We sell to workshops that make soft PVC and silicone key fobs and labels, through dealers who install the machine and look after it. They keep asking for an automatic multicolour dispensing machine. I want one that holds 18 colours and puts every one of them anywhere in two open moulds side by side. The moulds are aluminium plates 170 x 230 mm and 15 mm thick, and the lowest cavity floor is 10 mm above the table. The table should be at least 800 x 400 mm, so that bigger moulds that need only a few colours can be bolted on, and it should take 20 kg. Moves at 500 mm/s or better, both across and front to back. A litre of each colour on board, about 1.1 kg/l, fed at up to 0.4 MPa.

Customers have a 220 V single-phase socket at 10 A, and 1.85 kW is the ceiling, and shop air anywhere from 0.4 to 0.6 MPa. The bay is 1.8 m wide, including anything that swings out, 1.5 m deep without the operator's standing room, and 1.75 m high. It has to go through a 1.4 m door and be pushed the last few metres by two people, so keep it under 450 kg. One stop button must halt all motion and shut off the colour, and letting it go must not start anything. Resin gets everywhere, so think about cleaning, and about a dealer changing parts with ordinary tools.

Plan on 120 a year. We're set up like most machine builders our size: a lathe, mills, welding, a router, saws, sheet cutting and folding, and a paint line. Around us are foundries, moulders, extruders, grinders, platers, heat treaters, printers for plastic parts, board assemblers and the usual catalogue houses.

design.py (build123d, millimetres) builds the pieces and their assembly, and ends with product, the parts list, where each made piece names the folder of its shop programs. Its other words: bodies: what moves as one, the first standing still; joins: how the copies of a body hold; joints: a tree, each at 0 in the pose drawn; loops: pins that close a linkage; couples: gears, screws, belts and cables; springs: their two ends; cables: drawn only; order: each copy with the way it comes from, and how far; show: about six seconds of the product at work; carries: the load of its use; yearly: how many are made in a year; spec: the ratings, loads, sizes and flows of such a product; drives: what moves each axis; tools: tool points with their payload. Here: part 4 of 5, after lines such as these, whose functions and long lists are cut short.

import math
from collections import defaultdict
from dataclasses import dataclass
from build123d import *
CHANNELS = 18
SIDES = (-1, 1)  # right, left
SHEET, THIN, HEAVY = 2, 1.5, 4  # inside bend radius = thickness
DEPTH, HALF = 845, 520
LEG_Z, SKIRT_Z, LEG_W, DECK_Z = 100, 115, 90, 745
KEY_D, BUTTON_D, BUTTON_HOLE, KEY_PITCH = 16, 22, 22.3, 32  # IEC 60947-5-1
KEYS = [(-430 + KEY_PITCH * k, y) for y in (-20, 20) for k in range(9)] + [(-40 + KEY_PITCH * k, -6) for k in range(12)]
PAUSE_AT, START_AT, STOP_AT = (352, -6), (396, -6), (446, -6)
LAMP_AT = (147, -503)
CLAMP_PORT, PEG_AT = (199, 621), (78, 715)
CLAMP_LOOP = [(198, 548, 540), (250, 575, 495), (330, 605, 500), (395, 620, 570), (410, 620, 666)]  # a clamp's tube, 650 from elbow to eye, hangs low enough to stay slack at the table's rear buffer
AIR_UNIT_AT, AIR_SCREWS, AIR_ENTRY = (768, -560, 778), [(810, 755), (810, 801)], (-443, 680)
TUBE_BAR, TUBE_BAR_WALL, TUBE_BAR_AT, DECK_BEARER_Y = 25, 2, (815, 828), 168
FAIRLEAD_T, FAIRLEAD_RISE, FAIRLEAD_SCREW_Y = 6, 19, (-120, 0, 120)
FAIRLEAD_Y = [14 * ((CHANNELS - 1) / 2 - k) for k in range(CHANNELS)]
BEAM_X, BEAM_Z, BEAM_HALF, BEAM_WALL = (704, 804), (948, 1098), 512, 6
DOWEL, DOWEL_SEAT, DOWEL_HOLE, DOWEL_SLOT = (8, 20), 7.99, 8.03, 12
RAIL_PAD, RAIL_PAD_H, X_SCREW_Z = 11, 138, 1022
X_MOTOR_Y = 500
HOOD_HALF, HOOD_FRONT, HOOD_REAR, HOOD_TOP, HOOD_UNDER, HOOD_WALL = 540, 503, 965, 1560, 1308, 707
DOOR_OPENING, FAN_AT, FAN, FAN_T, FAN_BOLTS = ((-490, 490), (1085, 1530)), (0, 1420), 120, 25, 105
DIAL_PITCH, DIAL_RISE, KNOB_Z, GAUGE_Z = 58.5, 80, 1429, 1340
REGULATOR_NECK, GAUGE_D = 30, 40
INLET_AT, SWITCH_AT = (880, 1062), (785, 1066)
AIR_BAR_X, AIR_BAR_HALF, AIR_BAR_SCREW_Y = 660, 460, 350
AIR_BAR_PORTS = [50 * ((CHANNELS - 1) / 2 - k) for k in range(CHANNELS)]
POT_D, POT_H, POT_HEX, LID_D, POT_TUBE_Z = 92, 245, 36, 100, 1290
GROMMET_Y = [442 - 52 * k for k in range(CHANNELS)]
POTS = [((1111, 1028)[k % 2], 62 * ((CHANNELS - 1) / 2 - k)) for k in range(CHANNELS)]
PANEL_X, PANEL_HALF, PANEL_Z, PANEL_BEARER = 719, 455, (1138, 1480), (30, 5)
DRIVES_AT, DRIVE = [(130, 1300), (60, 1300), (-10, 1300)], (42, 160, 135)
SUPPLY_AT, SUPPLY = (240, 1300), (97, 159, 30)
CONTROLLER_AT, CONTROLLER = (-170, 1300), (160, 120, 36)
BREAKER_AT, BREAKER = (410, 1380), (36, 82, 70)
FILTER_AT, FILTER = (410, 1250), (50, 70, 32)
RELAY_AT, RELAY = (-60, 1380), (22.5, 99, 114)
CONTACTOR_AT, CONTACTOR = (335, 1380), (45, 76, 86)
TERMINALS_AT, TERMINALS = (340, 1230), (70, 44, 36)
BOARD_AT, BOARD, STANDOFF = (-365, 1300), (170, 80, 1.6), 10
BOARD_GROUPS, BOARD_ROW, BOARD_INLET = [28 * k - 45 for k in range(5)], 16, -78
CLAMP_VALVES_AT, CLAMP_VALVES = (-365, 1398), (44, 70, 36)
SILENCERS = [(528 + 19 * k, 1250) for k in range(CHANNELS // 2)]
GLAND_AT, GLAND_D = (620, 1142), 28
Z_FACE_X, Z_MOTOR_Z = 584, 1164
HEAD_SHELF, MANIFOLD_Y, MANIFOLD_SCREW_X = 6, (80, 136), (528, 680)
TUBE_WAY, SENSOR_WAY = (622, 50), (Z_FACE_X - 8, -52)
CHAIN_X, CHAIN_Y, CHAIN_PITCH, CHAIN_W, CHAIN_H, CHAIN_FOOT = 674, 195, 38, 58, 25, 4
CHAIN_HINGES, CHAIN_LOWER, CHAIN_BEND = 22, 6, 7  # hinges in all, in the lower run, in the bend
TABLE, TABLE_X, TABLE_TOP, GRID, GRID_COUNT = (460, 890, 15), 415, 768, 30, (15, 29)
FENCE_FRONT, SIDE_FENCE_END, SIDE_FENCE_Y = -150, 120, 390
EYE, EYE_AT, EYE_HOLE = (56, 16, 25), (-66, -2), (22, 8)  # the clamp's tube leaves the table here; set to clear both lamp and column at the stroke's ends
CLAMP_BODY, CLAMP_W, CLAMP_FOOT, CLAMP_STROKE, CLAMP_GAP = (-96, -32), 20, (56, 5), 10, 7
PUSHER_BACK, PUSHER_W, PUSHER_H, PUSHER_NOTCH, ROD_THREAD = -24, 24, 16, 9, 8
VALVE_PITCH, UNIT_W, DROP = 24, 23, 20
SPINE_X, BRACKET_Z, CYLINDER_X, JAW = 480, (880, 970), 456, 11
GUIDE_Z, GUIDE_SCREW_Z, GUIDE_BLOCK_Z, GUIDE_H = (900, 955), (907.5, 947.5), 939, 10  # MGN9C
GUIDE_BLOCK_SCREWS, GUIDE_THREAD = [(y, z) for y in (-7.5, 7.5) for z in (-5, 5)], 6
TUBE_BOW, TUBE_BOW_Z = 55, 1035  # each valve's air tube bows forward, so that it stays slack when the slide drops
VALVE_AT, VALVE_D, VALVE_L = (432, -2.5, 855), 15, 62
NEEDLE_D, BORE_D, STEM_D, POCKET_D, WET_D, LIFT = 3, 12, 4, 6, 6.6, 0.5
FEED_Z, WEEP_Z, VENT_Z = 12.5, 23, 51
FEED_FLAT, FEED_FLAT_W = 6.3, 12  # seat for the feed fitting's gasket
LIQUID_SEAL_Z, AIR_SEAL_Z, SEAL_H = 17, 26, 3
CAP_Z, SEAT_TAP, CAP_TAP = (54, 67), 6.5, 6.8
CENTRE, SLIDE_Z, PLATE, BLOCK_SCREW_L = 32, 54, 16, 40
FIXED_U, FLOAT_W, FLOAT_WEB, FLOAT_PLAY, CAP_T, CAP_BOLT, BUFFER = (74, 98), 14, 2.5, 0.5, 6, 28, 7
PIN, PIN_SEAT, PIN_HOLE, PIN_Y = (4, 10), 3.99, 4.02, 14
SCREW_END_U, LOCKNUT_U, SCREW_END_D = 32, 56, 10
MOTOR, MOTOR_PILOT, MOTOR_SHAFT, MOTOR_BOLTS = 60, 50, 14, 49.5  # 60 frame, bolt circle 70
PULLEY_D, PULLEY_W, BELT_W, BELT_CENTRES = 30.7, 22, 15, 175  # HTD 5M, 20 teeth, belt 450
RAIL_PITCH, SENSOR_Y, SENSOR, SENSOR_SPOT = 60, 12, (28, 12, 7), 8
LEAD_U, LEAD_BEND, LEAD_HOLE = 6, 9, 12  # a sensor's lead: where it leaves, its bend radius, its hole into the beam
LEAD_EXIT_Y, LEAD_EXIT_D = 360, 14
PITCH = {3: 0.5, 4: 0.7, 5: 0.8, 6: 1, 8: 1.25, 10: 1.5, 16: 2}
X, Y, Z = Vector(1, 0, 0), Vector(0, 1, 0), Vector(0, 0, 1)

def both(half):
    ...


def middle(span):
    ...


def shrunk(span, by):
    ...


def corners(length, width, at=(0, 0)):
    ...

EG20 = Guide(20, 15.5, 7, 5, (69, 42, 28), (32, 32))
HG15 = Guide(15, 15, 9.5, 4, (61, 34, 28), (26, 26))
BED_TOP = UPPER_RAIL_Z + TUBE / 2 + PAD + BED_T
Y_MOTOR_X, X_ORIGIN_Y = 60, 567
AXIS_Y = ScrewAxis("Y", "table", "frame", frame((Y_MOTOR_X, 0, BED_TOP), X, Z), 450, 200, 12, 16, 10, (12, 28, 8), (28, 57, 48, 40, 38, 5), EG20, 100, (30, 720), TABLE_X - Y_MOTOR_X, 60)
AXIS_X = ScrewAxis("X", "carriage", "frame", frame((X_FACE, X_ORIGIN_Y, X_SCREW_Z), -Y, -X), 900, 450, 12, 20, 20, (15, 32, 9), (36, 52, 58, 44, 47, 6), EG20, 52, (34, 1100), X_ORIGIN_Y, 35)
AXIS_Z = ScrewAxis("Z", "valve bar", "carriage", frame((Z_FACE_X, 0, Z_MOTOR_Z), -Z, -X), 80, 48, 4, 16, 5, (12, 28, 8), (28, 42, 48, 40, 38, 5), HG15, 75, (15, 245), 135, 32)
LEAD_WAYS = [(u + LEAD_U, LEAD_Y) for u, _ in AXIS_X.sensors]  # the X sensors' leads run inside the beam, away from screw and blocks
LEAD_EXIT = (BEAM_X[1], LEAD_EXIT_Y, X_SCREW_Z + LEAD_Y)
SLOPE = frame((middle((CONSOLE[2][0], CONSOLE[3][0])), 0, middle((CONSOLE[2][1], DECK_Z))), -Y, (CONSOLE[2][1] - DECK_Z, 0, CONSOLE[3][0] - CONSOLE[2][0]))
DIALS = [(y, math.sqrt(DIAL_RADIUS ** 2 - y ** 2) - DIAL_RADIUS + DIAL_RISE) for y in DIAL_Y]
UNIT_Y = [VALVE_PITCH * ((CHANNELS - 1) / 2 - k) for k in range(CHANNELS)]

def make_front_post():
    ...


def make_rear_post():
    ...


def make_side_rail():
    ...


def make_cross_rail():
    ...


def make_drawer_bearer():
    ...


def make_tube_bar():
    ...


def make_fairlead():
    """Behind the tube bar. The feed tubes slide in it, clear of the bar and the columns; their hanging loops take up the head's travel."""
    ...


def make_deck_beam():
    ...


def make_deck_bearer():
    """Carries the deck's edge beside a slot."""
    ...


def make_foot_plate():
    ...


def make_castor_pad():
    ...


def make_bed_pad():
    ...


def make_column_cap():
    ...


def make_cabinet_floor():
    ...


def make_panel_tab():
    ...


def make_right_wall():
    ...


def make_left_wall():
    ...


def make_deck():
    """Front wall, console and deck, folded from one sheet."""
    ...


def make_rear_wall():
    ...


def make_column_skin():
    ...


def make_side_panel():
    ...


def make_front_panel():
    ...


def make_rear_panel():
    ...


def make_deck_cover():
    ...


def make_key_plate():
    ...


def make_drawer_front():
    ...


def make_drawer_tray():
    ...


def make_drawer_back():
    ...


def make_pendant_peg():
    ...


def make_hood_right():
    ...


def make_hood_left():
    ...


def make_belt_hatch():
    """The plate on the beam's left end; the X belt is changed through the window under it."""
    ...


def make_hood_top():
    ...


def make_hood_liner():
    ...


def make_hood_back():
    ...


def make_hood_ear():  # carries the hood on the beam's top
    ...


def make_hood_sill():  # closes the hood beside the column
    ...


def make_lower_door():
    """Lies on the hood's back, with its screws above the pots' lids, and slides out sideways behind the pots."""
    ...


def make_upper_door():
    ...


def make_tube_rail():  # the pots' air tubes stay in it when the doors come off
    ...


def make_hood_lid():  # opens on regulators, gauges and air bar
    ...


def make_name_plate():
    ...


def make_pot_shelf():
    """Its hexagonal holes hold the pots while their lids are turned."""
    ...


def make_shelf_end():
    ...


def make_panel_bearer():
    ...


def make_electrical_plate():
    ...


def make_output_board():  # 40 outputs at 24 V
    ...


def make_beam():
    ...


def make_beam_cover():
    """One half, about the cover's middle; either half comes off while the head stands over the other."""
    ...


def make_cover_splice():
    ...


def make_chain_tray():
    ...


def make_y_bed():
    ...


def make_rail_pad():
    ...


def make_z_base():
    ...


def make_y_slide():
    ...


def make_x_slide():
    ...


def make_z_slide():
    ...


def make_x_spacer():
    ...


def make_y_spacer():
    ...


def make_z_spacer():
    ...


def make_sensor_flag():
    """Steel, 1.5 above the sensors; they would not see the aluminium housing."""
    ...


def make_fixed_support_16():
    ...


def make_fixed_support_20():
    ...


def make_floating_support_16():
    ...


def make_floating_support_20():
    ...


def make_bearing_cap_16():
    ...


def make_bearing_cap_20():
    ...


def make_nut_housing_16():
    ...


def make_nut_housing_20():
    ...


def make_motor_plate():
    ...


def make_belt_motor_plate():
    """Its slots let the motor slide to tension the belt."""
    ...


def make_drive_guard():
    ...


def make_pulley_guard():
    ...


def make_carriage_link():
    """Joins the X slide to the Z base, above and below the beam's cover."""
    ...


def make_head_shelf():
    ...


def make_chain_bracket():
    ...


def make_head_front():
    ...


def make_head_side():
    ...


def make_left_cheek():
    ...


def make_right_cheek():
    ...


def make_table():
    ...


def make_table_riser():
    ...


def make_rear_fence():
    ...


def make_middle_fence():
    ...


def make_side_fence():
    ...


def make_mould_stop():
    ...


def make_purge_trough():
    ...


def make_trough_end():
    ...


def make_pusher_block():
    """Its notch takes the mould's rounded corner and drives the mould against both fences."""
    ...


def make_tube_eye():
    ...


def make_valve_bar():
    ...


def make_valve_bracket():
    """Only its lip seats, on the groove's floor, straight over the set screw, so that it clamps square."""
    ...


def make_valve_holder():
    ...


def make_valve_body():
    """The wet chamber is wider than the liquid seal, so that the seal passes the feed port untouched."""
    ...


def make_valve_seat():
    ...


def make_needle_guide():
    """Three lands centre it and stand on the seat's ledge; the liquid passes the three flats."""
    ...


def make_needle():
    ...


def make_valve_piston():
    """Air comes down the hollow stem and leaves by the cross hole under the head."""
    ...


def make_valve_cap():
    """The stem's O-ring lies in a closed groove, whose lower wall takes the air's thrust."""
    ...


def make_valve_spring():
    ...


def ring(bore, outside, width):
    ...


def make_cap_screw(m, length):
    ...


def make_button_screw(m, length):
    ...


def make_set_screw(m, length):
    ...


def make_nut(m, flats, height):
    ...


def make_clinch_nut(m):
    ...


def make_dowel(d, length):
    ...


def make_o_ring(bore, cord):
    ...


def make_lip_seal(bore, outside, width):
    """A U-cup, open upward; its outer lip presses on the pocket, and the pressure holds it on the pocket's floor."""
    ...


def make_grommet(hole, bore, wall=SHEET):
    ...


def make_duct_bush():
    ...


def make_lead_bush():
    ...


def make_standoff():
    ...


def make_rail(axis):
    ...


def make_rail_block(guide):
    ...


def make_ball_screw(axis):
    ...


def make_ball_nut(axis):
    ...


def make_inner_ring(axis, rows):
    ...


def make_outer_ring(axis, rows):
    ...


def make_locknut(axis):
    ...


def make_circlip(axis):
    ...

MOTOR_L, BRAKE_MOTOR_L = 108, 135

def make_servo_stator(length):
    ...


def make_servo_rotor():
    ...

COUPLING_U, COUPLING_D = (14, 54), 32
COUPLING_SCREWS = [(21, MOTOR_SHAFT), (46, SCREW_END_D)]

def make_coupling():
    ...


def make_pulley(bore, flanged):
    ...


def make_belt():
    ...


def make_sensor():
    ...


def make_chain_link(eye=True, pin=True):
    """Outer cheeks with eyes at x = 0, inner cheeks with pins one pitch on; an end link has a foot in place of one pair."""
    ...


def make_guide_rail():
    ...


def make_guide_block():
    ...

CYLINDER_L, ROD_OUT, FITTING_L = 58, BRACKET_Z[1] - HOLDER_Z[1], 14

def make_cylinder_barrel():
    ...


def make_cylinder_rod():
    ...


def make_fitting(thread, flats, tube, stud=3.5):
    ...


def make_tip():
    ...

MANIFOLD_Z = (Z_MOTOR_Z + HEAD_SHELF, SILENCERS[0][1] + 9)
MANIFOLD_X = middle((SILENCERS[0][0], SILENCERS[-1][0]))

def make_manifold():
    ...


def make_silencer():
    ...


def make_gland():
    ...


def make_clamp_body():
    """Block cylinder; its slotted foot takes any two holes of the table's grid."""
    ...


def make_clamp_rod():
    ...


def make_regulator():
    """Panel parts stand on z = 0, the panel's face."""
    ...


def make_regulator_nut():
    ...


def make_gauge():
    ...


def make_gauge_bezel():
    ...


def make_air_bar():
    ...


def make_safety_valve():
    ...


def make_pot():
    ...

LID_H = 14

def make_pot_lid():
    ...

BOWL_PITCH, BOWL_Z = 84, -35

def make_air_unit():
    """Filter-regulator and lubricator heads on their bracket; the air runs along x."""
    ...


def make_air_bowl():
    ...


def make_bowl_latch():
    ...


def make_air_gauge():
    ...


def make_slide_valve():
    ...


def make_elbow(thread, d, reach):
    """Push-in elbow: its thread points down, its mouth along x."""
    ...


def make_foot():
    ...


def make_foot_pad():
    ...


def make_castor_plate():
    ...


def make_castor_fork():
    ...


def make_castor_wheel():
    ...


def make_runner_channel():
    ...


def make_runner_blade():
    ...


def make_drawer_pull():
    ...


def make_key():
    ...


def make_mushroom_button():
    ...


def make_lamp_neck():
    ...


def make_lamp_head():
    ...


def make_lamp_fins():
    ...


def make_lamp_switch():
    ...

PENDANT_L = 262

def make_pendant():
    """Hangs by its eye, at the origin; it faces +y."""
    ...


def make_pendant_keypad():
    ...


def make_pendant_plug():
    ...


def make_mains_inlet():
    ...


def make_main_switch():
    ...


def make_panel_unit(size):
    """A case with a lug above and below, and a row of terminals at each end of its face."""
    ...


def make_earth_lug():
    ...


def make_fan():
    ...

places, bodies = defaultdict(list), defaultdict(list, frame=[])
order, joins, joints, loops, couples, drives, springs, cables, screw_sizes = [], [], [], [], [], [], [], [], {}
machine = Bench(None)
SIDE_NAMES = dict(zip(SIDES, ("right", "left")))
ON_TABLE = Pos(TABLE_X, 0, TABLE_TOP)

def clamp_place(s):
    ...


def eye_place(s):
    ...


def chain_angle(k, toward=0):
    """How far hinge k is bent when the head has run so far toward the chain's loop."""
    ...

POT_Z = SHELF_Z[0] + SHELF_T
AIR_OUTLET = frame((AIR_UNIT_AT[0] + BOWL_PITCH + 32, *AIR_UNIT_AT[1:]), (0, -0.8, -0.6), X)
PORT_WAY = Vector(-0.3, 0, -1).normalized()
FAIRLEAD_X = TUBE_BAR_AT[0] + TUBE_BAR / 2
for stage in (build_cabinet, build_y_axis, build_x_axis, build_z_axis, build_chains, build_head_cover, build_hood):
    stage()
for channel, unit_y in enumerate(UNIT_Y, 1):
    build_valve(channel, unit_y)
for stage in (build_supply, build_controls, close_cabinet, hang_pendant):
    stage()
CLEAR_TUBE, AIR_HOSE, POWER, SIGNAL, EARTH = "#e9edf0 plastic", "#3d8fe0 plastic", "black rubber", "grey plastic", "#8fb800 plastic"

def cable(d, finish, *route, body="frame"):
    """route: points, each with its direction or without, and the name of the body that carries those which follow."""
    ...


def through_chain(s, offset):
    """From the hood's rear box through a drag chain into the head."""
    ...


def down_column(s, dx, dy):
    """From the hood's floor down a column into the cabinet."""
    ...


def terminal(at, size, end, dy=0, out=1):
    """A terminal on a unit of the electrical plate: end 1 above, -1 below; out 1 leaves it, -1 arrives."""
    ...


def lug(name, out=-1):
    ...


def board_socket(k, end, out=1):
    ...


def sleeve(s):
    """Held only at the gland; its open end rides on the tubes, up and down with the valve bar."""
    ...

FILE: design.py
def lay_tubes():
    bar_top = HOOD_UNDER + SHEET + 34
    for k, ((y, rise), (px, py), uy) in enumerate(zip(DIALS, POTS, UNIT_Y)):
        back, knob, slide = HOOD_FRONT + 45, KNOB_Z + rise, f"slide {k + 1}"
        cable(6, AIR_HOSE, (AIR_BAR_X, AIR_BAR_PORTS[k], bar_top, Z), (back, y - 8, knob - 8, -X))
        cable(4, AIR_HOSE, (back, y + 8, knob - 8, X), (back + 32, y + 6, knob - 48), (HOOD_FRONT + 36, y, GAUGE_Z + rise, -X))
        cable(6, CLEAR_TUBE, (back, y, knob + 8, X), (PANEL_X, y, PANEL_Z[1] + 30, X), (900, GROMMET_Y[k], 1400, -Z), (HOOD_REAR - 24, GROMMET_Y[k], POT_TUBE_Z, X), (HOOD_REAR + 8, GROMMET_Y[k], POT_TUBE_Z, X),
              (px, py, POT_Z + POT_H + LID_H + FITTING_L, -Z))
        feed = (VALVE_AT[0] + FEED_FLAT + FITTING_L, uy + VALVE_AT[1], VALVE_AT[2] + FEED_Z)
        lead, level = FAIRLEAD_Y[k], TUBE_BAR_AT[1] + FAIRLEAD_RISE
        cable(6, CLEAR_TUBE, (px, py, POT_Z - 22 - FITTING_L, -Z), (px - 12, 0.95 * py, 760), (middle((px, 945)), middle((py, lead)), 600), (945, 1.2 * lead, 720), (925, lead, 800),
              (FAIRLEAD_X + FAIRLEAD_T + 4, lead, level, -X), (FAIRLEAD_X - 4, lead, level, -X), slide, (478, feed[1], feed[2] - 7), (*feed, -X))
        s, station = (1, SILENCERS[k][0]) if uy > 0 else (-1, SILENCERS[CHANNELS - 1 - k][0])
        inside = [(TUBE_WAY[0], s * TUBE_WAY[1], MANIFOLD_Z[0] + 2, -Z), (GLAND_AT[0], s * 100, GLAND_AT[1], Y * s), *sleeve(s)]
        vx, vy = VALVE_AT[0], uy + VALVE_AT[1]
        ends = ([(CYLINDER_X, uy, BRACKET_Z[1] + CYLINDER_L + FITTING_L, -Z)], [(vx - TUBE_BOW, vy, TUBE_BOW_Z, -Z), slide, (vx, vy, VALVE_AT[2] + CAP_Z[1] + FITTING_L, -Z)])
        for z, end in zip((1240, 1222), ends):
            past_bracket = [(station - 12, s * 70, z, -X), (CHAIN_X - 34, s * 70, z - 2, -X)] * (station > CHAIN_X - 20)
            cable(4, CLEAR_TUBE, (station, s * MANIFOLD_Y[0], z, Y * -s), *past_bracket, *inside, *end, body="carriage")
    for s in SIDES:
        cable(21, "white plastic", *sleeve(s), body="carriage")
        cable(8, AIR_HOSE, (AIR_BAR_X, s * AIR_BAR_HALF, HOOD_UNDER + 13, Y * s), (PANEL_X, s * 505, HOOD_UNDER + 13, X), (880, s * 420, 1180), (850, s * 130, 1150), *through_chain(s, 16),
              (CHAIN_X + 11, s * 20, 1250, -Z), (CHAIN_X + 10, s * MANIFOLD_Y[0], 1198, Y * s))
        port = Vector(CLAMP_PORT[0], s * (HALF + 14), CLAMP_PORT[1]) + PORT_WAY * 18
        eye, inlet = (ON_TABLE * eye_place(s) * Pos(EYE_HOLE[0], 0, EYE_HOLE[1])).position, ON_TABLE * clamp_place(s) * Pos(CLAMP_BODY[0] - FITTING_L, 0, CLAMP_W / 2)
        cable(4, CLEAR_TUBE, (*port, PORT_WAY), *((x, s * y, z) for x, y, z in CLAMP_LOOP), "table", (eye.X + 6, s * 540, eye.Z, Y * -s), (eye.X + 6, s * 488, eye.Z, Y * -s),
              *((*(eye + Y * y), Y * -s) for y in both(-s * EYE[1] / 2)), (eye.X - 22, s * (SIDE_FENCE_Y + 10), TABLE_TOP + 12), (eye.X - 42, s * 355, TABLE_TOP + 12), (*inlet.position, inlet.x_axis.direction))
        cable(4, AIR_HOSE, terminal(CLAMP_VALVES_AT, CLAMP_VALVES, -1, 12 * s), (900, s * 400, 1100), *down_column(s, 7, 5), (330, s * 420, 640), (CLAMP_PORT[0], s * (HALF - 8), CLAMP_PORT[1], Y * s))
    cable(6, AIR_HOSE, (AIR_BAR_X + 14, -AIR_BAR_HALF + 6, HOOD_UNDER + 13, X), (PANEL_X, -485, 1345, X), (800, -440, 1400), terminal(CLAMP_VALVES_AT, CLAMP_VALVES, 1, -12, -1))
    mouth = AIR_OUTLET * Pos(26, 0, 22)
    cable(8, CLEAR_TUBE, (AIR_BAR_X - 14, -AIR_BAR_HALF + 10, HOOD_UNDER + 13, -X), (620, -500, 1335), (PANEL_X, -522, 1345, X), (890, -500, 1150), *down_column(-1, -6, 4)[:-1],
          (815, -415, 672), (DEPTH - 6, *AIR_ENTRY, X), (DEPTH + 12, *AIR_ENTRY, X), (920, -520, 630), (935, -590, 690), (*mouth.position, -mouth.x_axis.direction))


def lay_cables():
    drive_x, drive_y, drive_z = DRIVES_AT
    inlet, switch = (INLET_AT[0], HOOD_HALF - 22, INLET_AT[1]), (SWITCH_AT[0], HOOD_HALF - 26, SWITCH_AT[1])
    cable(6, POWER, (*inlet, -Y), (872, 494, 1080), (835, 516, 1076), (switch[0] + 10, switch[1] + 6, switch[2] - 4, -X))
    cable(6, POWER, (switch[0] + 10, switch[1] + 6, switch[2] + 4, X), (830, 510, 1105), (835, 480, 1200), (835, 450, 1390), terminal(BREAKER_AT, BREAKER, 1, 0, -1))
    cable(3, EARTH, (*inlet, -Y), (850, 400, 1140), lug("plate to inlet"))
    bonds = {"hood": [(765, 455, 1168)], "beam": [(770, 312, 1160)], "cabinet": [(850, 380, 1150), (910, 420, 1080), *down_column(1, 7, -2)], "Lower door": [(850, 280, 1150), (915, 350, 1170)],
             "Tube rail": [(860, 250, 1175), (915, 380, 1260)], "Upper door": [(860, 220, 1185), (930, 360, 1250), (915, 380, 1400)],
             "Hood lid": [(790, 175, 1230), (800, 175, 1440), (PANEL_X + 30, 345, PANEL_Z[1] + 15), (PANEL_X - 30, 410, PANEL_Z[1] + 15)]}
    for name, route in bonds.items():
        cable(3, EARTH, lug(f"plate to {name}", 1), *route, lug(name))
    links = [(6, POWER, (BREAKER_AT, BREAKER, -1), (FILTER_AT, FILTER, 1)), (6, POWER, (FILTER_AT, FILTER, -1), (CONTACTOR_AT, CONTACTOR, 1)), (5, POWER, (FILTER_AT, FILTER, -1), (SUPPLY_AT, SUPPLY, 1)),
             (5, POWER, (SUPPLY_AT, SUPPLY, -1), (TERMINALS_AT, TERMINALS, -1)), (4, POWER, (TERMINALS_AT, TERMINALS, 1), (RELAY_AT, RELAY, 1)),
             (4, POWER, (RELAY_AT, RELAY, 1), (CONTACTOR_AT, CONTACTOR, 1)), (4, SIGNAL, (RELAY_AT, RELAY, -1), (CONTROLLER_AT, CONTROLLER, 1)),
             (5, POWER, (TERMINALS_AT, TERMINALS, -1), (CONTROLLER_AT, CONTROLLER, -1)), (4, POWER, (TERMINALS_AT, TERMINALS, -1), (drive_z, DRIVE, -1)),
             *((d, finish, start, (at, DRIVE, 1)) for at in DRIVES_AT
               for d, finish, start in ((6, POWER, (CONTACTOR_AT, CONTACTOR, -1)), (6, SIGNAL, (CONTROLLER_AT, CONTROLLER, 1)), (4, SIGNAL, (RELAY_AT, RELAY, 1))))]
    for d, finish, start, end in links:
        a, b = terminal(*start), terminal(*end, 6 if finish == POWER else -6, -1)
        cable(d, finish, a, (885, middle((a[1], b[1])), middle((a[2], b[2]))), b)
    for k in range(len(BOARD_GROUPS)):
        cable(5, SIGNAL, terminal(CONTROLLER_AT, CONTROLLER, -1, -12 - 12 * k), (800, -280, 1250 + 6 * k), board_socket(k, -1, -1))
    cable(5, POWER, terminal(RELAY_AT, RELAY, -1), (865, -130, 1325), (810, -400, 1305), (PANEL_X + HEAVY + STANDOFF + BOARD[2], BOARD_AT[0] + BOARD_INLET, BOARD_AT[1], -X))
    cable(4, SIGNAL, board_socket(4, 1), (790, -330, 1400), terminal(CLAMP_VALVES_AT, CLAMP_VALVES, 1, 12, -1))
    cable(3, POWER, terminal(TERMINALS_AT, TERMINALS, 1, -24), (920, 200, 1340), (HOOD_REAR - 15, FAN / 2, FAN_AT[1], -Y))
    sockets = MOTOR / 2 + 10
    for d, finish, back, lane in ((7, POWER, 45, 1), (6, SIGNAL, None, -1)):
        plain, braked = back or MOTOR_L - 18, back or BRAKE_MOTOR_L - 18
        cable(d, finish, terminal(drive_x, DRIVE, -1, 8 * lane), (915, 260, 1120 + 8 * lane), (925, X_MOTOR_Y - plain - 25, 1040), (BEAM_X[1] + CENTRE + sockets, X_MOTOR_Y - plain, X_SCREW_Z, -X))
        cable(d, finish, terminal(drive_y, DRIVE, -1, 8 * lane), (915, -100, 1120 + 8 * lane), (915, -400, 1020), *down_column(-1, 4 * lane, -6), (600, -220 + 8 * lane, 690),
              (110, -200 + 8 * lane, 690), (Y_MOTOR_X - plain, -70, 688, Y), (Y_MOTOR_X - plain, -9, BED_TOP + CENTRE + sockets - 5, Y))
        cable(d, finish, terminal(drive_z, DRIVE, -1, 8 * lane), (875, -60, 1165), *through_chain(-1, 4 * lane - 2), (640, -52 + 5 * lane, 1282), (560, -62, 1280), (520, -42, Z_MOTOR_Z + braked),
              (Z_FACE_X - CENTRE - sockets + 5, -9, Z_MOTOR_Z + braked, Y))
    for k in range(3):
        port, lane = terminal(CONTROLLER_AT, CONTROLLER, -1, 12 + 12 * k), 48 + 3.1 * k
        ends = {}
        for axis in (AXIS_X, AXIS_Y, AXIS_Z):
            u, y = axis.sensors[k]
            run = [((*LEAD_WAYS[k], -deep), Z) for deep in (RAIL_PAD + BEAM_WALL, LEAD_BEND - 3)] if axis is AXIS_X else [((a, lane, 2.5), X) for a in (70, u - 18)]
            ends[axis.name] = [(*(axis.place * Pos(p)).position, (axis.place * Pos(w)).position - axis.place.position) for p, w in (*run, ((u + LEAD_U, y + SENSOR[1] / 2, 3), -Y))]
        grommet, hole_y = Vector(LEAD_EXIT) + (Z * 2).rotate(Axis.X, 120 * k), X_ORIGIN_Y - LEAD_WAYS[k][0]
        on_floor = [(middle(BEAM_X), y, BEAM_Z[0] + BEAM_WALL + 2, -Y) for y in shrunk((hole_y, LEAD_EXIT_Y), 160)[::-1]] * (hole_y < 0)
        cable(3, SIGNAL, port, (900, 100, 1100), *((*(grommet + X * out), -X) for out in (40, -10)), *on_floor, *ends["X"])
        cable(3, SIGNAL, port, (905, 100, 1090), (915, 420, 985), *down_column(1, -6, 4 * k - 4), (600, 220, 660), (90, 170, 635), (85, 70, 628), *ends["Y"])
        cable(3, SIGNAL, port, (810, -80, 1160), *through_chain(-1, -12 - 3.2 * k), (620, -66, 1270), (*SENSOR_WAY, 1185, -Z), (*SENSOR_WAY, 1150, -Z), *ends["Z"])
    for k, (socket, s) in enumerate(((0, -1), (1, -1), (4, -1), (2, 1), (3, 1), (4, 1))):
        lane = 5 * k - 18
        cable(4.5, SIGNAL, board_socket(socket, 1), (880, -250, 1230 + lane), (870, 20, 1165 + lane), *through_chain(1, lane), (CHAIN_X + lane, 10, 1250, -Z),
              (CHAIN_X - 12 + 6 * (k % 3), s * MANIFOLD_Y[0], 1198, Y * s))
    for d, finish, start, s, lane, key, deep in ((7, SIGNAL, terminal(CONTROLLER_AT, CONTROLLER, -1, 60), -1, (1, 1), KEYS[-1], 22), (5, POWER, terminal(RELAY_AT, RELAY, -1, 4), 1, (1, -6), STOP_AT, 40)):
        cable(d, finish, start, *[(895, -20, 1290)] * (s > 0), (900, s * 400, 1110), *down_column(s, *lane), (600, s * 340, 690), (90, s * 340, 670), *[(0, 250, 600), (-20, 100, 605, -Y), (-20, -250, 605, -Y)] * (s > 0), (-30, -key[0] + 10, 645),
              (*(SLOPE * Pos(*key, THIN - deep)).position, SLOPE.z_axis.direction))
    for row in (KEYS[:9] + KEYS[18:] + [PAUSE_AT], KEYS[9:19]):
        cable(2, SIGNAL, *((*(SLOPE * Pos(*key, THIN - 23.5)).position,) for key in row))
    for finish, pole, source, behind in ((SIGNAL, 3, PAUSE_AT, 22), (POWER, -3, STOP_AT, 40)):
        cable(3, finish, *((*(SLOPE * Pos(a, b + pole, THIN - deep)).position, SLOPE.z_axis.direction * s) for (a, b), deep, s in ((source, behind, -1), (START_AT, 40, 1))))
    cable(4, POWER, terminal(TERMINALS_AT, TERMINALS, -1, -24), (905, 400, 1100), *down_column(1, 1, 1), (800, 250, 700, -Y), (800, -250, 700, -Y), (720, -380, 700), (400, -420, 700), (*LAMP_AT, DECK_Z - 12, Z))
    cable(7, SIGNAL, terminal(CONTROLLER_AT, CONTROLLER, -1, 48), (900, -60, 1150), (925, 100, 1080, Y), (925, 430, 1020, Y), (INLET_AT[0], HALF, BEAM_Z[0] + 8, -Z))
    cable(7, POWER, (INLET_AT[0], HALF, BEAM_Z[0] - 54, -Z), (850, 535, 760), (780, 538, 470), (580, 538, 250), (320, 538, 195), (120, 538, 320), (PEG_AT[0], HALF + 19, PEG_AT[1] - PENDANT_L, Z))


lay_tubes()
lay_cables()


def traverse(start, end, seconds, **others):
    steps, way = [], 1 if end > start else -1
    for place in range(start + way, end + way, way):
        run = 2 * CHAIN_PITCH * place
        chains = {f"{SIDE_NAMES[s]} chain {k}": chain_angle(k, -s * run) - chain_angle(k) for s in SIDES for k in range(2, CHAIN_HINGES + 1) if k not in (10, 17)}
        steps.append({"move": {"X": run, **chains, **others}, "seconds": seconds / abs(end - start), "steady": True})
    return steps


def dose(channels, on):
    return {"move": {f"{part} {n}": on * stroke for n in channels for part, stroke in (("slide", DROP), ("needle", LIFT))}, "seconds": 0.2}


def copies(piece, shape):
    return [spot * shape for spot in places[piece]]


if __name__ == "__main__":
    assembly = Compound(children=[
        *copies("Front post", make_front_post()),  # Front post
        *copies("Side rail", make_side_rail()),  # Side rail
        *copies("Rear post", make_rear_post()),  # Rear post
        *copies("Foot plate", make_foot_plate()),  # Foot plate
        *copies("Column cap", make_column_cap()),  # Column cap
        *copies("Drawer bearer", make_drawer_bearer()),  # Drawer bearer
        *copies("Castor pad", make_castor_pad()),  # Castor pad
        *copies("Cross rail", make_cross_rail()),  # Cross rail
        *copies("Cabinet floor", make_cabinet_floor()),  # Cabinet floor
        *copies("Bed pad", make_bed_pad()),  # Bed pad
        *copies("Deck beam", make_deck_beam()),  # Deck beam
        *copies("Deck bearer", make_deck_bearer()),  # Deck bearer
        *copies("Deck", make_deck()),  # Deck
        *copies("Clinch nut M4", make_clinch_nut(4)),  # Clinch nut M4
        *copies("Panel tab", make_panel_tab()),  # Panel tab
        *copies("Rear wall", make_rear_wall()),  # Rear wall
        *copies("Column skin", make_column_skin()),  # Column skin
        *copies("Tube bar", make_tube_bar()),  # Tube bar
        *copies("Right wall", make_right_wall()),  # Right wall
        *copies("Left wall", make_left_wall()),  # Left wall
        *copies("Castor plate", make_castor_plate()),  # Castor plate
        *copies("Castor fork", make_castor_fork()),  # Castor fork
        *copies("Castor wheel", make_castor_wheel()),  # Castor wheel
        *copies("Button screw M8x12", make_button_screw(8, 12)),  # Button screw M8x12
        *copies("Earth lug", make_earth_lug()),  # Earth lug
        *copies("Toothed washer", ring(4.3, 8, 0.5)),  # Toothed washer
        *copies("Button screw M4x6", make_button_screw(4, 6)),  # Button screw M4x6
        *copies("Foot", make_foot()),  # Foot
        *copies("Foot pad", make_foot_pad()),  # Foot pad
        *copies("Foot nut", make_nut(16, 24, 8)),  # Foot nut
        *copies("Y bed", make_y_bed()),  # Y bed
        *copies("Locating pin", make_dowel(*PIN)),  # Locating pin
        *copies("Y rail", make_rail(AXIS_Y)),  # Y rail
        *copies("Cap screw M5x16", make_cap_screw(5, 16)),  # Cap screw M5x16
        *copies("Rail block 20", make_rail_block(EG20)),  # Rail block 20
        *copies("Limit sensor", make_sensor()),  # Limit sensor
        *copies("Button screw M3x10", make_button_screw(3, 10)),  # Button screw M3x10
        *copies("Y ball screw", make_ball_screw(AXIS_Y)),  # Y ball screw
        *copies("Y ball nut", make_ball_nut(AXIS_Y)),  # Y ball nut
        *copies("Nut housing 16", make_nut_housing_16()),  # Nut housing 16
        *copies("Button screw M5x20", make_button_screw(5, 20)),  # Button screw M5x20
        *copies("Sensor flag", make_sensor_flag()),  # Sensor flag
        *copies("Button screw M3x6", make_button_screw(3, 6)),  # Button screw M3x6
        *copies("Fixed support 16", make_fixed_support_16()),  # Fixed support 16
        *copies("Buffer 16", ring(18, 28, BUFFER)),  # Buffer 16
        *copies("Fixed inner ring 16", make_inner_ring(AXIS_Y, 2)),  # Fixed inner ring 16
        *copies("Fixed outer ring 16", make_outer_ring(AXIS_Y, 2)),  # Fixed outer ring 16
        *copies("Floating support 16", make_floating_support_16()),  # Floating support 16
        *copies("Floating inner ring 16", make_inner_ring(AXIS_Y, 1)),  # Floating inner ring 16
        *copies("Floating outer ring 16", make_outer_ring(AXIS_Y, 1)),  # Floating outer ring 16
        *copies("Circlip 16", make_circlip(AXIS_Y)),  # Circlip 16
        *copies("Bearing cap 16", make_bearing_cap_16()),  # Bearing cap 16
        *copies("Cap screw M3x12", make_cap_screw(3, 12)),  # Cap screw M3x12
        *copies("Locknut 16", make_locknut(AXIS_Y)),  # Locknut 16
        *copies("Cap screw M5x55", make_cap_screw(5, 55)),  # Cap screw M5x55
        *copies("Coupling", make_coupling()),  # Coupling
        *copies("Motor plate", make_motor_plate()),  # Motor plate
        *copies("Cap screw M5x30", make_cap_screw(5, 30)),  # Cap screw M5x30
        *copies("Servo stator", make_servo_stator(MOTOR_L)),  # Servo stator
        *copies("Servo rotor", make_servo_rotor()),  # Servo rotor
        *copies("Cap screw M4x16", make_cap_screw(4, 16)),  # Cap screw M4x16
        *copies("Set screw M4x8", make_set_screw(4, 8)),  # Set screw M4x8
        *copies("Drive guard", make_drive_guard()),  # Drive guard
        *copies("Button screw M3x8", make_button_screw(3, 8)),  # Button screw M3x8
        *copies("Y spacer", make_y_spacer()),  # Y spacer
        *copies("Y slide", make_y_slide()),  # Y slide
        *copies("Cap screw M5x40", make_cap_screw(5, 40)),  # Cap screw M5x40
        *copies("Cap screw M6x20", make_cap_screw(6, 20)),  # Cap screw M6x20
        *copies("Washer", ring(8.4, 16, 1.6)),  # Washer
        *copies("Cap screw M8x25", make_cap_screw(8, 25)),  # Cap screw M8x25
        *copies("Deck cover", make_deck_cover()),  # Deck cover
        *copies("Button screw M5x10", make_button_screw(5, 10)),  # Button screw M5x10
        *copies("Table", make_table()),  # Table
        *copies("Rear fence", make_rear_fence()),  # Rear fence
        *copies("Purge trough", make_purge_trough()),  # Purge trough
        *copies("Trough end", make_trough_end()),  # Trough end
        *copies("Button screw M6x20", make_button_screw(6, 20)),  # Button screw M6x20
        *copies("Middle fence", make_middle_fence()),  # Middle fence
        *copies("Cap screw M6x12", make_cap_screw(6, 12)),  # Cap screw M6x12
        *copies("Side fence", make_side_fence()),  # Side fence
        *copies("Mould stop", make_mould_stop()),  # Mould stop
        *copies("Tube eye", make_tube_eye()),  # Tube eye
        *copies("Cap screw M6x16", make_cap_screw(6, 16)),  # Cap screw M6x16
        *copies("Clamp body", make_clamp_body()),  # Clamp body
        *copies("Clamp rod", make_clamp_rod()),  # Clamp rod
        *copies("Pusher block", make_pusher_block()),  # Pusher block
        *copies("Button screw M4x10", make_button_screw(4, 10)),  # Button screw M4x10
        *copies("Cap screw M5x25", make_cap_screw(5, 25)),  # Cap screw M5x25
        *copies("Table riser", make_table_riser()),  # Table riser
        *copies("Cap screw M6x80", make_cap_screw(6, 80)),  # Cap screw M6x80
        *copies("Dowel", make_dowel(*DOWEL)),  # Dowel
        *copies("Beam", make_beam()),  # Beam
        *copies("Beam grommet", make_grommet(LEAD_EXIT_D, 9, BEAM_WALL)),  # Beam grommet
        *copies("Rail pad", make_rail_pad()),  # Rail pad
        *copies("Lead bush", make_lead_bush()),  # Lead bush
        *copies("X rail", make_rail(AXIS_X)),  # X rail
        *copies("X ball screw", make_ball_screw(AXIS_X)),  # X ball screw
        *copies("X ball nut", make_ball_nut(AXIS_X)),  # X ball nut
        *copies("Nut housing 20", make_nut_housing_20()),  # Nut housing 20
        *copies("Fixed support 20", make_fixed_support_20()),  # Fixed support 20
        *copies("Buffer 20", ring(22, 35, BUFFER)),  # Buffer 20
        *copies("Fixed inner ring 20", make_inner_ring(AXIS_X, 2)),  # Fixed inner ring 20
        *copies("Fixed outer ring 20", make_outer_ring(AXIS_X, 2)),  # Fixed outer ring 20
        *copies("Floating support 20", make_floating_support_20()),  # Floating support 20
        *copies("Floating inner ring 20", make_inner_ring(AXIS_X, 1)),  # Floating inner ring 20
        *copies("Floating outer ring 20", make_outer_ring(AXIS_X, 1)),  # Floating outer ring 20
        *copies("Circlip 20", make_circlip(AXIS_X)),  # Circlip 20
        *copies("Bearing cap 20", make_bearing_cap_20()),  # Bearing cap 20
        *copies("Locknut 20", make_locknut(AXIS_X)),  # Locknut 20
        *copies("Cap screw M5x50", make_cap_screw(5, 50)),  # Cap screw M5x50
        *copies("X spacer", make_x_spacer()),  # X spacer
        *copies("X slide", make_x_slide()),  # X slide
        *copies("Belt motor plate", make_belt_motor_plate()),  # Belt motor plate
        *copies("Cap screw M4x25", make_cap_screw(4, 25)),  # Cap screw M4x25
        *copies("Nut", make_nut(4, 7, 3.2)),  # Nut
        *copies("Motor pulley", make_pulley(MOTOR_SHAFT, flanged=True)),  # Motor pulley
        *copies("Set screw M4x6", make_set_screw(4, 6)),  # Set screw M4x6
        *copies("Screw pulley", make_pulley(SCREW_END_D, flanged=False)),  # Screw pulley
        *copies("Belt", make_belt()),  # Belt
        *copies("Pulley guard", make_pulley_guard()),  # Pulley guard
        *copies("Carriage link", make_carriage_link()),  # Carriage link
        *copies("Cap screw M10x16", make_cap_screw(10, 16)),  # Cap screw M10x16
        *copies("Chain tray", make_chain_tray()),  # Chain tray
        *copies("Cover splice", make_cover_splice()),  # Cover splice
        *copies("Beam cover", make_beam_cover()),  # Beam cover
        *copies("Button screw M4x8", make_button_screw(4, 8)),  # Button screw M4x8
        *copies("Z base", make_z_base()),  # Z base
        *copies("Z rail", make_rail(AXIS_Z)),  # Z rail
        *copies("Rail block 15", make_rail_block(HG15)),  # Rail block 15
        *copies("Z ball screw", make_ball_screw(AXIS_Z)),  # Z ball screw
        *copies("Z ball nut", make_ball_nut(AXIS_Z)),  # Z ball nut
        *copies("Brake servo stator", make_servo_stator(BRAKE_MOTOR_L)),  # Brake servo stator
        *copies("Brake servo rotor", make_servo_rotor()),  # Brake servo rotor
        *copies("Z spacer", make_z_spacer()),  # Z spacer
        *copies("Z slide", make_z_slide()),  # Z slide
        *copies("Cap screw M4x40", make_cap_screw(4, 40)),  # Cap screw M4x40
        *copies("Valve bar", make_valve_bar()),  # Valve bar
        *copies("Head shelf", make_head_shelf()),  # Head shelf
        *copies("Shelf grommet", make_grommet(14, 9, HEAD_SHELF)),  # Shelf grommet
        *copies("Manifold", make_manifold()),  # Manifold
        *copies("Chain bracket", make_chain_bracket()),  # Chain bracket
        *copies("Chain anchor", make_chain_link(eye=False)),  # Chain anchor
        *copies("Chain link", make_chain_link()),  # Chain link
        *copies("Chain driver", make_chain_link(pin=False)),  # Chain driver
        *copies("Right cheek", make_right_cheek()),  # Right cheek
        *copies("Head side", make_head_side()),  # Head side
        *copies("Gland", make_gland()),  # Gland
        *copies("Gland nut", make_nut(GLAND_D, 33, 5)),  # Gland nut
        *copies("Silencer", make_silencer()),  # Silencer
        *copies("Left cheek", make_left_cheek()),  # Left cheek
        *copies("Head front", make_head_front()),  # Head front
        *copies("Button screw M5x8", make_button_screw(5, 8)),  # Button screw M5x8
        *copies("Hood right", make_hood_right()),  # Hood right
        *copies("Hood top", make_hood_top()),  # Hood top
        *copies("Hood liner", make_hood_liner()),  # Hood liner
        *copies("Panel bearer", make_panel_bearer()),  # Panel bearer
        *copies("Hood left", make_hood_left()),  # Hood left
        *copies("Clinch nut M3", make_clinch_nut(3)),  # Clinch nut M3
        *copies("Hood ear", make_hood_ear()),  # Hood ear
        *copies("Hood sill", make_hood_sill()),  # Hood sill
        *copies("Hood back", make_hood_back()),  # Hood back
        *copies("Regulator", make_regulator()),  # Regulator
        *copies("Regulator nut", make_regulator_nut()),  # Regulator nut
        *copies("Gauge", make_gauge()),  # Gauge
        *copies("Gauge bezel", make_gauge_bezel()),  # Gauge bezel
        *copies("Name plate", make_name_plate()),  # Name plate
        *copies("Air bar", make_air_bar()),  # Air bar
        *copies("Cap screw M4x20", make_cap_screw(4, 20)),  # Cap screw M4x20
        *copies("Safety valve", make_safety_valve()),  # Safety valve
        *copies("Mains inlet", make_mains_inlet()),  # Mains inlet
        *copies("Main switch", make_main_switch()),  # Main switch
        *copies("Button nut", make_nut(BUTTON_D, 27, 4)),  # Button nut
        *copies("Pendant plug", make_pendant_plug()),  # Pendant plug
        *copies("Panel nut", make_nut(12, 18, 6)),  # Panel nut
        *copies("Electrical plate", make_electrical_plate()),  # Electrical plate
        *copies("Servo drive", make_panel_unit(DRIVE)),  # Servo drive
        *copies("Power supply", make_panel_unit(SUPPLY)),  # Power supply
        *copies("Motion controller", make_panel_unit(CONTROLLER)),  # Motion controller
        *copies("Breaker", make_panel_unit(BREAKER)),  # Breaker
        *copies("Mains filter", make_panel_unit(FILTER)),  # Mains filter
        *copies("Contactor", make_panel_unit(CONTACTOR)),  # Contactor
        *copies("Terminal block", make_panel_unit(TERMINALS)),  # Terminal block
        *copies("Safety relay", make_panel_unit(RELAY)),  # Safety relay
        *copies("Clamp valves", make_panel_unit(CLAMP_VALVES)),  # Clamp valves
        *copies("Standoff", make_standoff()),  # Standoff
        *copies("Output board", make_output_board()),  # Output board
        *copies("Button screw M6x10", make_button_screw(6, 10)),  # Button screw M6x10
        *copies("Belt hatch", make_belt_hatch()),  # Belt hatch
        *copies("Duct bush", make_duct_bush()),  # Duct bush
        *copies("Hose grommet", make_grommet(14, 9)),  # Hose grommet
        *copies("Tube rail", make_tube_rail()),  # Tube rail
        *copies("Grommet", make_grommet(9, 6.5)),  # Grommet
        *copies("Lower door", make_lower_door()),  # Lower door
        *copies("Upper door", make_upper_door()),  # Upper door
        *copies("Fan", make_fan()),  # Fan
        *copies("Button screw M4x30", make_button_screw(4, 30)),  # Button screw M4x30
        *copies("Hood lid", make_hood_lid()),  # Hood lid
        *copies("Valve body", make_valve_body()),  # Valve body
        *copies("Needle seal", make_lip_seal(NEEDLE_D, POCKET_D, SEAL_H)),  # Needle seal
        *copies("Valve piston", make_valve_piston()),  # Valve piston
        *copies("Needle", make_needle()),  # Needle
        *copies("Piston ring", make_o_ring(9, 1.5)),  # Piston ring
        *copies("Valve spring", make_valve_spring()),  # Valve spring
        *copies("Valve cap", make_valve_cap()),  # Valve cap
        *copies("Stem ring", make_o_ring(STEM_D, 1)),  # Stem ring
        *copies("Air fitting", make_fitting(5, 9, 4)),  # Air fitting
        *copies("Valve seat", make_valve_seat()),  # Valve seat
        *copies("Needle guide", make_needle_guide()),  # Needle guide
        *copies("Tip", make_tip()),  # Tip
        *copies("Seat ring", make_o_ring(7, 1)),  # Seat ring
        *copies("Valve bracket", make_valve_bracket()),  # Valve bracket
        *copies("Guide rail", make_guide_rail()),  # Guide rail
        *copies("Cap screw M3x8", make_cap_screw(3, 8)),  # Cap screw M3x8
        *copies("Guide block", make_guide_block()),  # Guide block
        *copies("Valve holder", make_valve_holder()),  # Valve holder
        *copies("Cap screw M3x10", make_cap_screw(3, 10)),  # Cap screw M3x10
        *copies("Cylinder barrel", make_cylinder_barrel()),  # Cylinder barrel
        *copies("Cylinder rod", make_cylinder_rod()),  # Cylinder rod
        *copies("Speed controller", make_fitting(5, 9, 4)),  # Speed controller
        *copies("Cap screw M3x20", make_cap_screw(3, 20)),  # Cap screw M3x20
        *copies("Feed fitting", make_fitting(5, 10, 6)),  # Feed fitting
        *copies("Set screw M4x16", make_set_screw(4, 16)),  # Set screw M4x16
        *copies("Fairlead", make_fairlead()),  # Fairlead
        *copies("Pot shelf", make_pot_shelf()),  # Pot shelf
        *copies("Shelf end", make_shelf_end()),  # Shelf end
        *copies("Pot", make_pot()),  # Pot
        *copies("Pot lid", make_pot_lid()),  # Pot lid
        *copies("Pot fitting", make_fitting(10, 13, 6, 8)),  # Pot fitting
        *copies("Air unit", make_air_unit()),  # Air unit
        *copies("Air bowl", make_air_bowl()),  # Air bowl
        *copies("Bowl latch", make_bowl_latch()),  # Bowl latch
        *copies("Lock ring", ring(34, 42, 8)),  # Lock ring
        *copies("Air gauge", make_air_gauge()),  # Air gauge
        *copies("Slide valve", make_slide_valve()),  # Slide valve

        *copies("Supply elbow", make_elbow(13, 18, 22)),  # Supply elbow
        *copies("Cap screw M5x10", make_cap_screw(5, 10)),  # Cap screw M5x10
        *copies("Clamp elbow", make_elbow(12, 14, 14)),  # Clamp elbow
        *copies("Key plate", make_key_plate()),  # Key plate
        *copies("Key", make_key()),  # Key
        *copies("Pause key", make_key()),  # Pause key
        *copies("Start button", make_mushroom_button()),  # Start button
        *copies("Stop button", make_mushroom_button()),  # Stop button
        *copies("Key nut", make_nut(KEY_D, 19, 3)),  # Key nut
        *copies("Lamp neck", make_lamp_neck()),  # Lamp neck
        *copies("Lamp head", make_lamp_head()),  # Lamp head
        *copies("Lamp fins", make_lamp_fins()),  # Lamp fins
        *copies("Lamp switch", make_lamp_switch()),  # Lamp switch
        *copies("Drawer tray", make_drawer_tray()),  # Drawer tray
        *copies("Drawer front", make_drawer_front()),  # Drawer front
        *copies("Drawer back", make_drawer_back()),  # Drawer back
        *copies("Drawer pull", make_drawer_pull()),  # Drawer pull
        *copies("Runner channel", make_runner_channel()),  # Runner channel
        *copies("Runner blade", make_runner_blade()),  # Runner blade
        *copies("Side panel", make_side_panel()),  # Side panel
        *copies("Front panel", make_front_panel()),  # Front panel
        *copies("Rear panel", make_rear_panel()),  # Rear panel
        *copies("Pendant peg", make_pendant_peg()),  # Pendant peg
        *copies("Pendant", make_pendant()),  # Pendant
        *copies("Pendant keypad", make_pendant_keypad()),  # Pendant keypad
    ])


WHITE, BLUE, ANODISED, STEEL, BLACK = "#dddcd6 paint", "#0a62d2 paint", "aluminium", "stainless steel", "black plastic"
MADE = {
    ("mild steel S235", WHITE): ["Front post", "Rear post", "Side rail", "Cross rail", "Drawer bearer", "Tube bar", "Foot plate", "Castor pad", "Bed pad", "Column cap", "Panel tab", "Panel bearer", "Beam",
                                 "Deck beam", "Deck bearer", "Deck cover", "Hood ear", "Chain tray"],
    ("mild steel S235", BLUE): ["Chain bracket", "Cover splice"],
    ("structural steel S355", BLUE): ["Beam cover"],
    ("mild steel S235", "blackened steel"): ["Y bed"],
    ("mild steel S235", "steel"): ["Rail pad"],
    ("steel DC01", WHITE): ["Cabinet floor", "Right wall", "Left wall", "Deck", "Rear wall", "Column skin", "Hood right", "Hood left", "Hood top", "Hood liner", "Hood back", "Hood sill",
                            "Hood lid", "Lower door", "Upper door", "Tube rail"],
    ("steel DC01", BLUE): ["Side panel", "Front panel", "Rear panel", "Drawer front", "Drawer tray", "Drawer back", "Pot shelf", "Shelf end", "Head front", "Head side", "Left cheek", "Right cheek",
                           "Belt hatch"],
    ("galvanised steel DX51D", "zinc steel"): ["Electrical plate", "Drive guard", "Pulley guard", "Sensor flag"],
    ("stainless steel 304", STEEL): ["Key plate", "Name plate", "Purge trough", "Trough end", "Valve spring"],
    ("stainless steel 303", STEEL): ["Pendant peg", "Valve seat"],
    ("stainless steel 420", STEEL): ["Needle"],
    ("brass C360", "brass"): ["Needle guide", "Valve piston"],
    ("aluminium 6061-T6", ANODISED): [*(f"{axis} {part}" for axis in "XYZ" for part in ("slide", "spacer")), "Z base", "Motor plate", "Belt motor plate", "Carriage link", "Head shelf",
                                      *(f"{part} {size}" for part in ("Fixed support", "Floating support", "Bearing cap", "Nut housing") for size in (16, 20)),
                                      "Table", "Table riser", "Rear fence", "Middle fence", "Side fence", "Mould stop", "Pusher block", "Tube eye",
                                      "Valve bar", "Valve bracket", "Valve holder", "Valve body", "Valve cap"],
    ("acetal (POM)", "white plastic"): ["Fairlead"],
    ("FR4", "green plastic"): ["Output board"],
}


def male(d, pitch, start, end):
    """A thread between two points, or two heights on the z axis."""
    return {"male": True, "d": d, "pitch": pitch, **{key: list(p) if isinstance(p, tuple) else [0, 0, p] for key, p in (("from", start), ("to", end))}}


def female(d, pitch, start, end):
    return {**male(d, pitch, start, end), "male": False}


def bought(name, material, finish, grams, *threads, **more):
    return {"bought": name, "material": material, "finish": finish, "grams": grams, **({"threads": list(threads)} if threads else {}), **more}


def axis_parts(axis):
    guide, size, (bore, outside, width) = axis.guide, axis.d, axis.bearing
    screw, series, length = f"ball screw {size} x {axis.lead} C5 with flanged nut, ends machined", {12: 1, 15: 2}[bore], axis.rail_u[1] - axis.rail_u[0]
    pair, top = f"angular-contact bearing pair 700{series} DB P4, {bore} x {outside} x {2 * width}", guide.block[2]
    family, rail_grams, block_grams = {15: ("HG", 1.45, 180), 20: ("EG", 2.08, 240)}[guide.size]
    return {
        f"{axis.name} rail": bought(f"profile rail {family}R{guide.size} x {length}", "steel", "steel", round(length * rail_grams)),
        f"Rail block {guide.size}": bought(f"linear guide block {family}H{guide.size}CA", "steel", "steel", block_grams,
                                           *(female(guide.screw, PITCH[guide.screw], (*p, top), (*p, top - guide.screw - 1)) for p in corners(*guide.holes))),
        f"{axis.name} ball screw": bought(screw, "steel", "steel", round(0.0056 * size ** 2 * axis.float_u), male(bore, 1, LOCKNUT_U, FIXED_U[0])),
        f"{axis.name} ball nut": bought(screw, "steel", "steel", {16: 190, 20: 380}[size]),
        f"Fixed inner ring {size}": bought(pair, "steel", "steel", 18), f"Fixed outer ring {size}": bought(pair, "steel", "steel", 34),
        f"Floating inner ring {size}": {"bought": f"BEARING 600{series}"}, f"Floating outer ring {size}": {"bought": f"BEARING 600{series}"},
        f"Locknut {size}": bought(f"bearing locknut M{bore} x 1 with collar and locking screw", "steel", "blackened steel", 22, female(bore, 1, 0, FIXED_U[0] - LOCKNUT_U - 2)),
        f"Circlip {size}": bought(f"circlip DIN 471, {bore} x 1", "spring steel", "blackened steel", 1, flexible=True),
    }


SERVO = "AC servo motor 220 V 400 W, 60 frame, 1.27 N m, 17-bit encoder"
BRAKE_SERVO = f"{SERVO}, spring-applied brake 24 V"
CHAIN, CASTOR, FOOT = "drag chain 25 x 58, pitch 38, R85, with end links", "swivel castor 65 with side brake, nylon wheel, 200 kg", "levelling foot M16 x 100, disc 80"
CYLINDER, CLAMP = "air cylinder, bore 10, stroke 20, spring return", "block air cylinder with slotted foot, bore 16, stroke 10, spring return"
LAMP, PENDANT, BOWL = "gooseneck LED work lamp 24 V 5 W with switch", "teach pendant 24 V with screen and 28 keys", "bowl with guard and latch for the air unit"
BOUGHT = {
    **axis_parts(AXIS_X), **axis_parts(AXIS_Y), **axis_parts(AXIS_Z),
    **{piece: {"bought": size, "finish": STEEL if piece.startswith("Button") else "blackened steel"} for piece, size in screw_sizes.items()},
    "Dowel": {"bought": "ISO2338 8x20"}, "Locating pin": {"bought": "ISO2338 4x10"}, "Washer": {"bought": "ISO7089 M8"}, "Nut": {"bought": "ISO4032 M4"},
    "Clinch nut M3": {"bought": "CLINCH M3"}, "Clinch nut M4": {"bought": "CLINCH M4"}, "Foot nut": {"bought": "ISO4035 M16"}, "Panel nut": {"bought": "ISO4035 M12x1"},
    "Piston ring": {"bought": "ORING 9x1.5", "material": "rubber NBR"}, "Stem ring": {"bought": "ORING 4x1", "material": "rubber NBR"}, "Seat ring": {"bought": "ORING 7x1", "material": "rubber FKM"},
    "Servo stator": bought(SERVO, "steel", "black paint", 950), "Servo rotor": bought(SERVO, "steel", "steel", 350),
    "Brake servo stator": bought(BRAKE_SERVO, "steel", "black paint", 1400), "Brake servo rotor": bought(BRAKE_SERVO, "steel", "steel", 380),
    "Coupling": bought("disc coupling 32 x 40, bores 14 and 10", "aluminium", ANODISED, 75, *(female(4, 0.7, (d / 2, 0, u), (COUPLING_D / 2, 0, u)) for u, d in COUPLING_SCREWS)),
    **{piece: bought(f"timing pulley HTD 5M, 20 teeth, {rim}, bore {d}", "aluminium", ANODISED, 42, female(4, 0.7, (d / 2, 0, PULLEY_W / 2), (PULLEY_D / 2, 0, PULLEY_W / 2)))
       for piece, d, rim in (("Motor pulley", MOTOR_SHAFT, "flanged"), ("Screw pulley", SCREW_END_D, "without flanges"))},
    "Belt": bought("timing belt HTD 450-5M-15", "rubber CR", "black rubber", 25),
    "Buffer 16": bought("buffer ring 28 x 18 x 7", "rubber NBR", "black rubber", 3), "Buffer 20": bought("buffer ring 35 x 22 x 7", "rubber NBR", "black rubber", 5),
    "Limit sensor": bought("flat inductive proximity sensor 24 V NPN, range 4 mm", "ABS", "orange plastic", 3),
    **{piece: bought(CHAIN, "PA6", BLACK, 16) for piece in ("Chain link", "Chain anchor", "Chain driver")},
    "Guide rail": bought("miniature rail MGN9 x 55", "steel", "steel", 20),
    "Guide block": bought("linear guide block MGN9C", "steel", "steel", 16, *(female(3, 0.5, (z, y, GUIDE_H), (z, y, GUIDE_H - 3)) for y, z in GUIDE_BLOCK_SCREWS)),
    "Cylinder barrel": bought(CYLINDER, STEEL, STEEL, 22, male(8, 1, 0, -8), female(5, 0.8, CYLINDER_L, CYLINDER_L - 6)),
    "Cylinder rod": bought(CYLINDER, STEEL, "chrome", 13, male(4, 0.7, -ROD_OUT, -ROD_OUT - 8)),
    "Air fitting": bought("push-in fitting M5 with gasket, tube 4", "brass", "nickel", 4, male(5, 0.8, 0, -3.5)),
    "Speed controller": bought("one-way flow control fitting M5, meter-in, tube 4", "brass", "nickel", 5, male(5, 0.8, 0, -3.5)),
    "Feed fitting": bought("push-in fitting M5 with gasket, tube 6", "brass", "nickel", 5, male(5, 0.8, 0, -3.5)),
    "Pot fitting": bought("push-in fitting M10 x 1 with gasket, tube 6", "acetal (POM)", BLACK, 3, male(10, 1, 0, -8)),
    "Needle seal": bought("spring-loaded lip seal 3 x 6 x 3", "PTFE", "white plastic", 0.2),
    "Tip": bought("dispensing tip 19 G, Luer hub", "PP", "#9aa0a6 plastic", 0.3),
    "Manifold": bought("solenoid valve manifold, nine stations of two piloted 3/2 valves, 24 V 0.4 W each", "aluminium", ANODISED, 1350,
                       *(female(10, 1, (x - MANIFOLD_X, MANIFOLD_Y[1], z), (x - MANIFOLD_X, MANIFOLD_Y[1] - 8, z)) for x, z in SILENCERS)),
    "Silencer": bought("exhaust silencer M10 x 1", "brass", "brass", 14, male(10, 1, 0, -6)),
    "Gland": bought("conduit gland M28 x 1.5", "PA6", "white plastic", 14, male(GLAND_D, 1.5, 0, -9)),
    "Gland nut": bought("gland nut M28 x 1.5", "PA6", "white plastic", 2, female(GLAND_D, 1.5, 0, 5)),
    "Clamp body": bought(CLAMP, "aluminium", ANODISED, 85, female(5, 0.8, *((CLAMP_BODY[0] + x, 0, CLAMP_W / 2) for x in (0, 6)))),
    "Clamp rod": bought(CLAMP, "steel", STEEL, 35, male(5, 0.8, *((PUSHER_BACK + x, 0, CLAMP_W / 2) for x in (0, ROD_THREAD)))),
    "Regulator": bought("relieving panel air regulator with backflow, 0 to 0.4 MPa, neck M30 x 1.5", "zinc", "#3c4046 plastic", 190, male(REGULATOR_NECK, 1.5, -SHEET, 9)),
    "Regulator nut": bought("regulator ring nut M30 x 1.5", "acetal (POM)", "#1545d0 plastic", 5, female(REGULATOR_NECK, 1.5, 0, 7)),
    "Gauge": bought("panel pressure gauge 40, 0 to 1 MPa", "steel", "#e4e6f2 paint", 60, male(GAUGE_D, 1, -SHEET, 3)),
    "Gauge bezel": bought("gauge bezel ring M40 x 1", "brass", "chrome", 14, female(GAUGE_D, 1, 0, 3.5)),
    "Air bar": bought("air distributor with 18 push-in outlets", "aluminium", ANODISED, 1200, female(10, 1, 22, 12)),
    # A pot works at 0.4 MPa at most; the safety valve holds it to its rating if a regulator fails. Shutting the slide valve vents every pot before a lid is opened.
    "Safety valve": bought("safety valve M10 x 1, set to 0.6 MPa", "brass", "brass", 30, male(10, 1, 0, -7)),
    "Pot": bought("pressure pot 1.2 l, 0.6 MPa", "PP", "#e6e6ee plastic", 260, male(POT_D, 3, POT_H - 13, POT_H), female(10, 1, -22, -11)),
    "Pot lid": bought("screw lid with gasket for the pressure pot", "PP", "#cf8a1c plastic", 120, female(POT_D, 3, -13, 0), female(10, 1, LID_H, LID_H - 11)),
    "Air unit": bought("filter-regulator with lubricator and bracket, G1/4", "zinc", "black paint", 620, male(34, 1.5, 22, 32),
                       *(female(46, 1.5, (x, 0, BOWL_Z), (x, 0, BOWL_Z + 10)) for x in (0, BOWL_PITCH)), female(13, 1.34, (-30, 0, 0), (-21, 0, 0)),
                       female(13, 1.34, (BOWL_PITCH + 32, 0, 0), (BOWL_PITCH + 23, 0, 0)), female(13, 1.34, (0, -34, 0), (0, -25, 0))),
    "Air bowl": bought(BOWL, "PC", "#a9a9a4 plastic", 110, male(46, 1.5, 0, 8)), "Bowl latch": bought(BOWL, "acetal (POM)", "#e03038 plastic", 1),
    "Lock ring": bought("regulator lock ring M34 x 1.5", "acetal (POM)", "#e03038 plastic", 4, female(34, 1.5, 0, 8)),
    "Air gauge": bought("pressure gauge 40, 0 to 1 MPa, G1/4", "steel", "#dfe2f2 paint", 70, male(13, 1.34, 0, -8)),
    "Slide valve": bought("hand slide valve 3/2, exhausting, G1/4", "aluminium", "#1e90e8 paint", 85, male(13, 1.34, 0, -8), female(13, 1.34, 66, 57)),
    "Supply elbow": bought("push-in elbow G1/4, tube 8", "acetal (POM)", BLACK, 18, male(13, 1.34, 0, -8)),
    "Clamp elbow": bought("bulkhead push-in elbow M12 x 1, tube 4", "acetal (POM)", BLACK, 9, male(12, 1, 0, -8)),
    "Foot": bought(FOOT, "steel", "chrome", 480, male(16, 2, 58, 140)), "Foot pad": bought(FOOT, "PA6", "#f0561a plastic", 45),
    "Castor plate": bought(CASTOR, "steel", "zinc steel", 260), "Castor fork": bought(CASTOR, "steel", "zinc steel", 330), "Castor wheel": bought(CASTOR, "PA6", "#e4e2d2 plastic", 130),
    "Runner channel": bought("drawer slide 45 x 400, cabinet member", "steel", "zinc steel", 330), "Runner blade": bought("drawer slide 45 x 400, drawer member", "steel", "zinc steel", 260),
    "Drawer pull": bought("snap-in recessed pull 120 x 46", "ABS", "#c4c6ca plastic", 22),
    "Key": bought("metal push button 16, 24 V", STEEL, "chrome", 16, male(KEY_D, 1, 0, -12)),
    "Pause key": bought("push button 16, red, 24 V", "PC", "#d8202c plastic", 8, male(KEY_D, 1, 0, -12)),
    "Key nut": bought("button nut M16 x 1", "brass", "nickel", 3, female(KEY_D, 1, 0, 3)),
    "Start button": bought("mushroom push button 22, green, two make contacts, 24 V", "PC", "#0c8a2c plastic", 45, male(BUTTON_D, 1, 0, -14)),
    "Stop button": bought("latching emergency stop button 22, two break contacts, 24 V 6 A", "PC", "#b01018 plastic", 50, male(BUTTON_D, 1, 0, -14)),
    "Button nut": bought("button nut M22 x 1", "PA6", BLACK, 2, female(BUTTON_D, 1, 0, 4)),
    "Lamp neck": bought(LAMP, "steel", "black rubber", 420, male(12, 1, 0, -12)), "Lamp head": bought(LAMP, "aluminium", ANODISED, 130),
    "Lamp fins": bought(LAMP, "aluminium", "black paint", 70), "Lamp switch": bought(LAMP, "ABS", "#d8202c plastic", 1),
    "Pendant": bought(PENDANT, "ABS", "#34373d plastic", 480), "Pendant keypad": bought(PENDANT, "ABS", "#d5d9e2 plastic", 30),
    "Pendant plug": bought("circular connector, socket and plug, M12 x 1", "zinc", "nickel", 45, male(12, 1, 0, -8)),
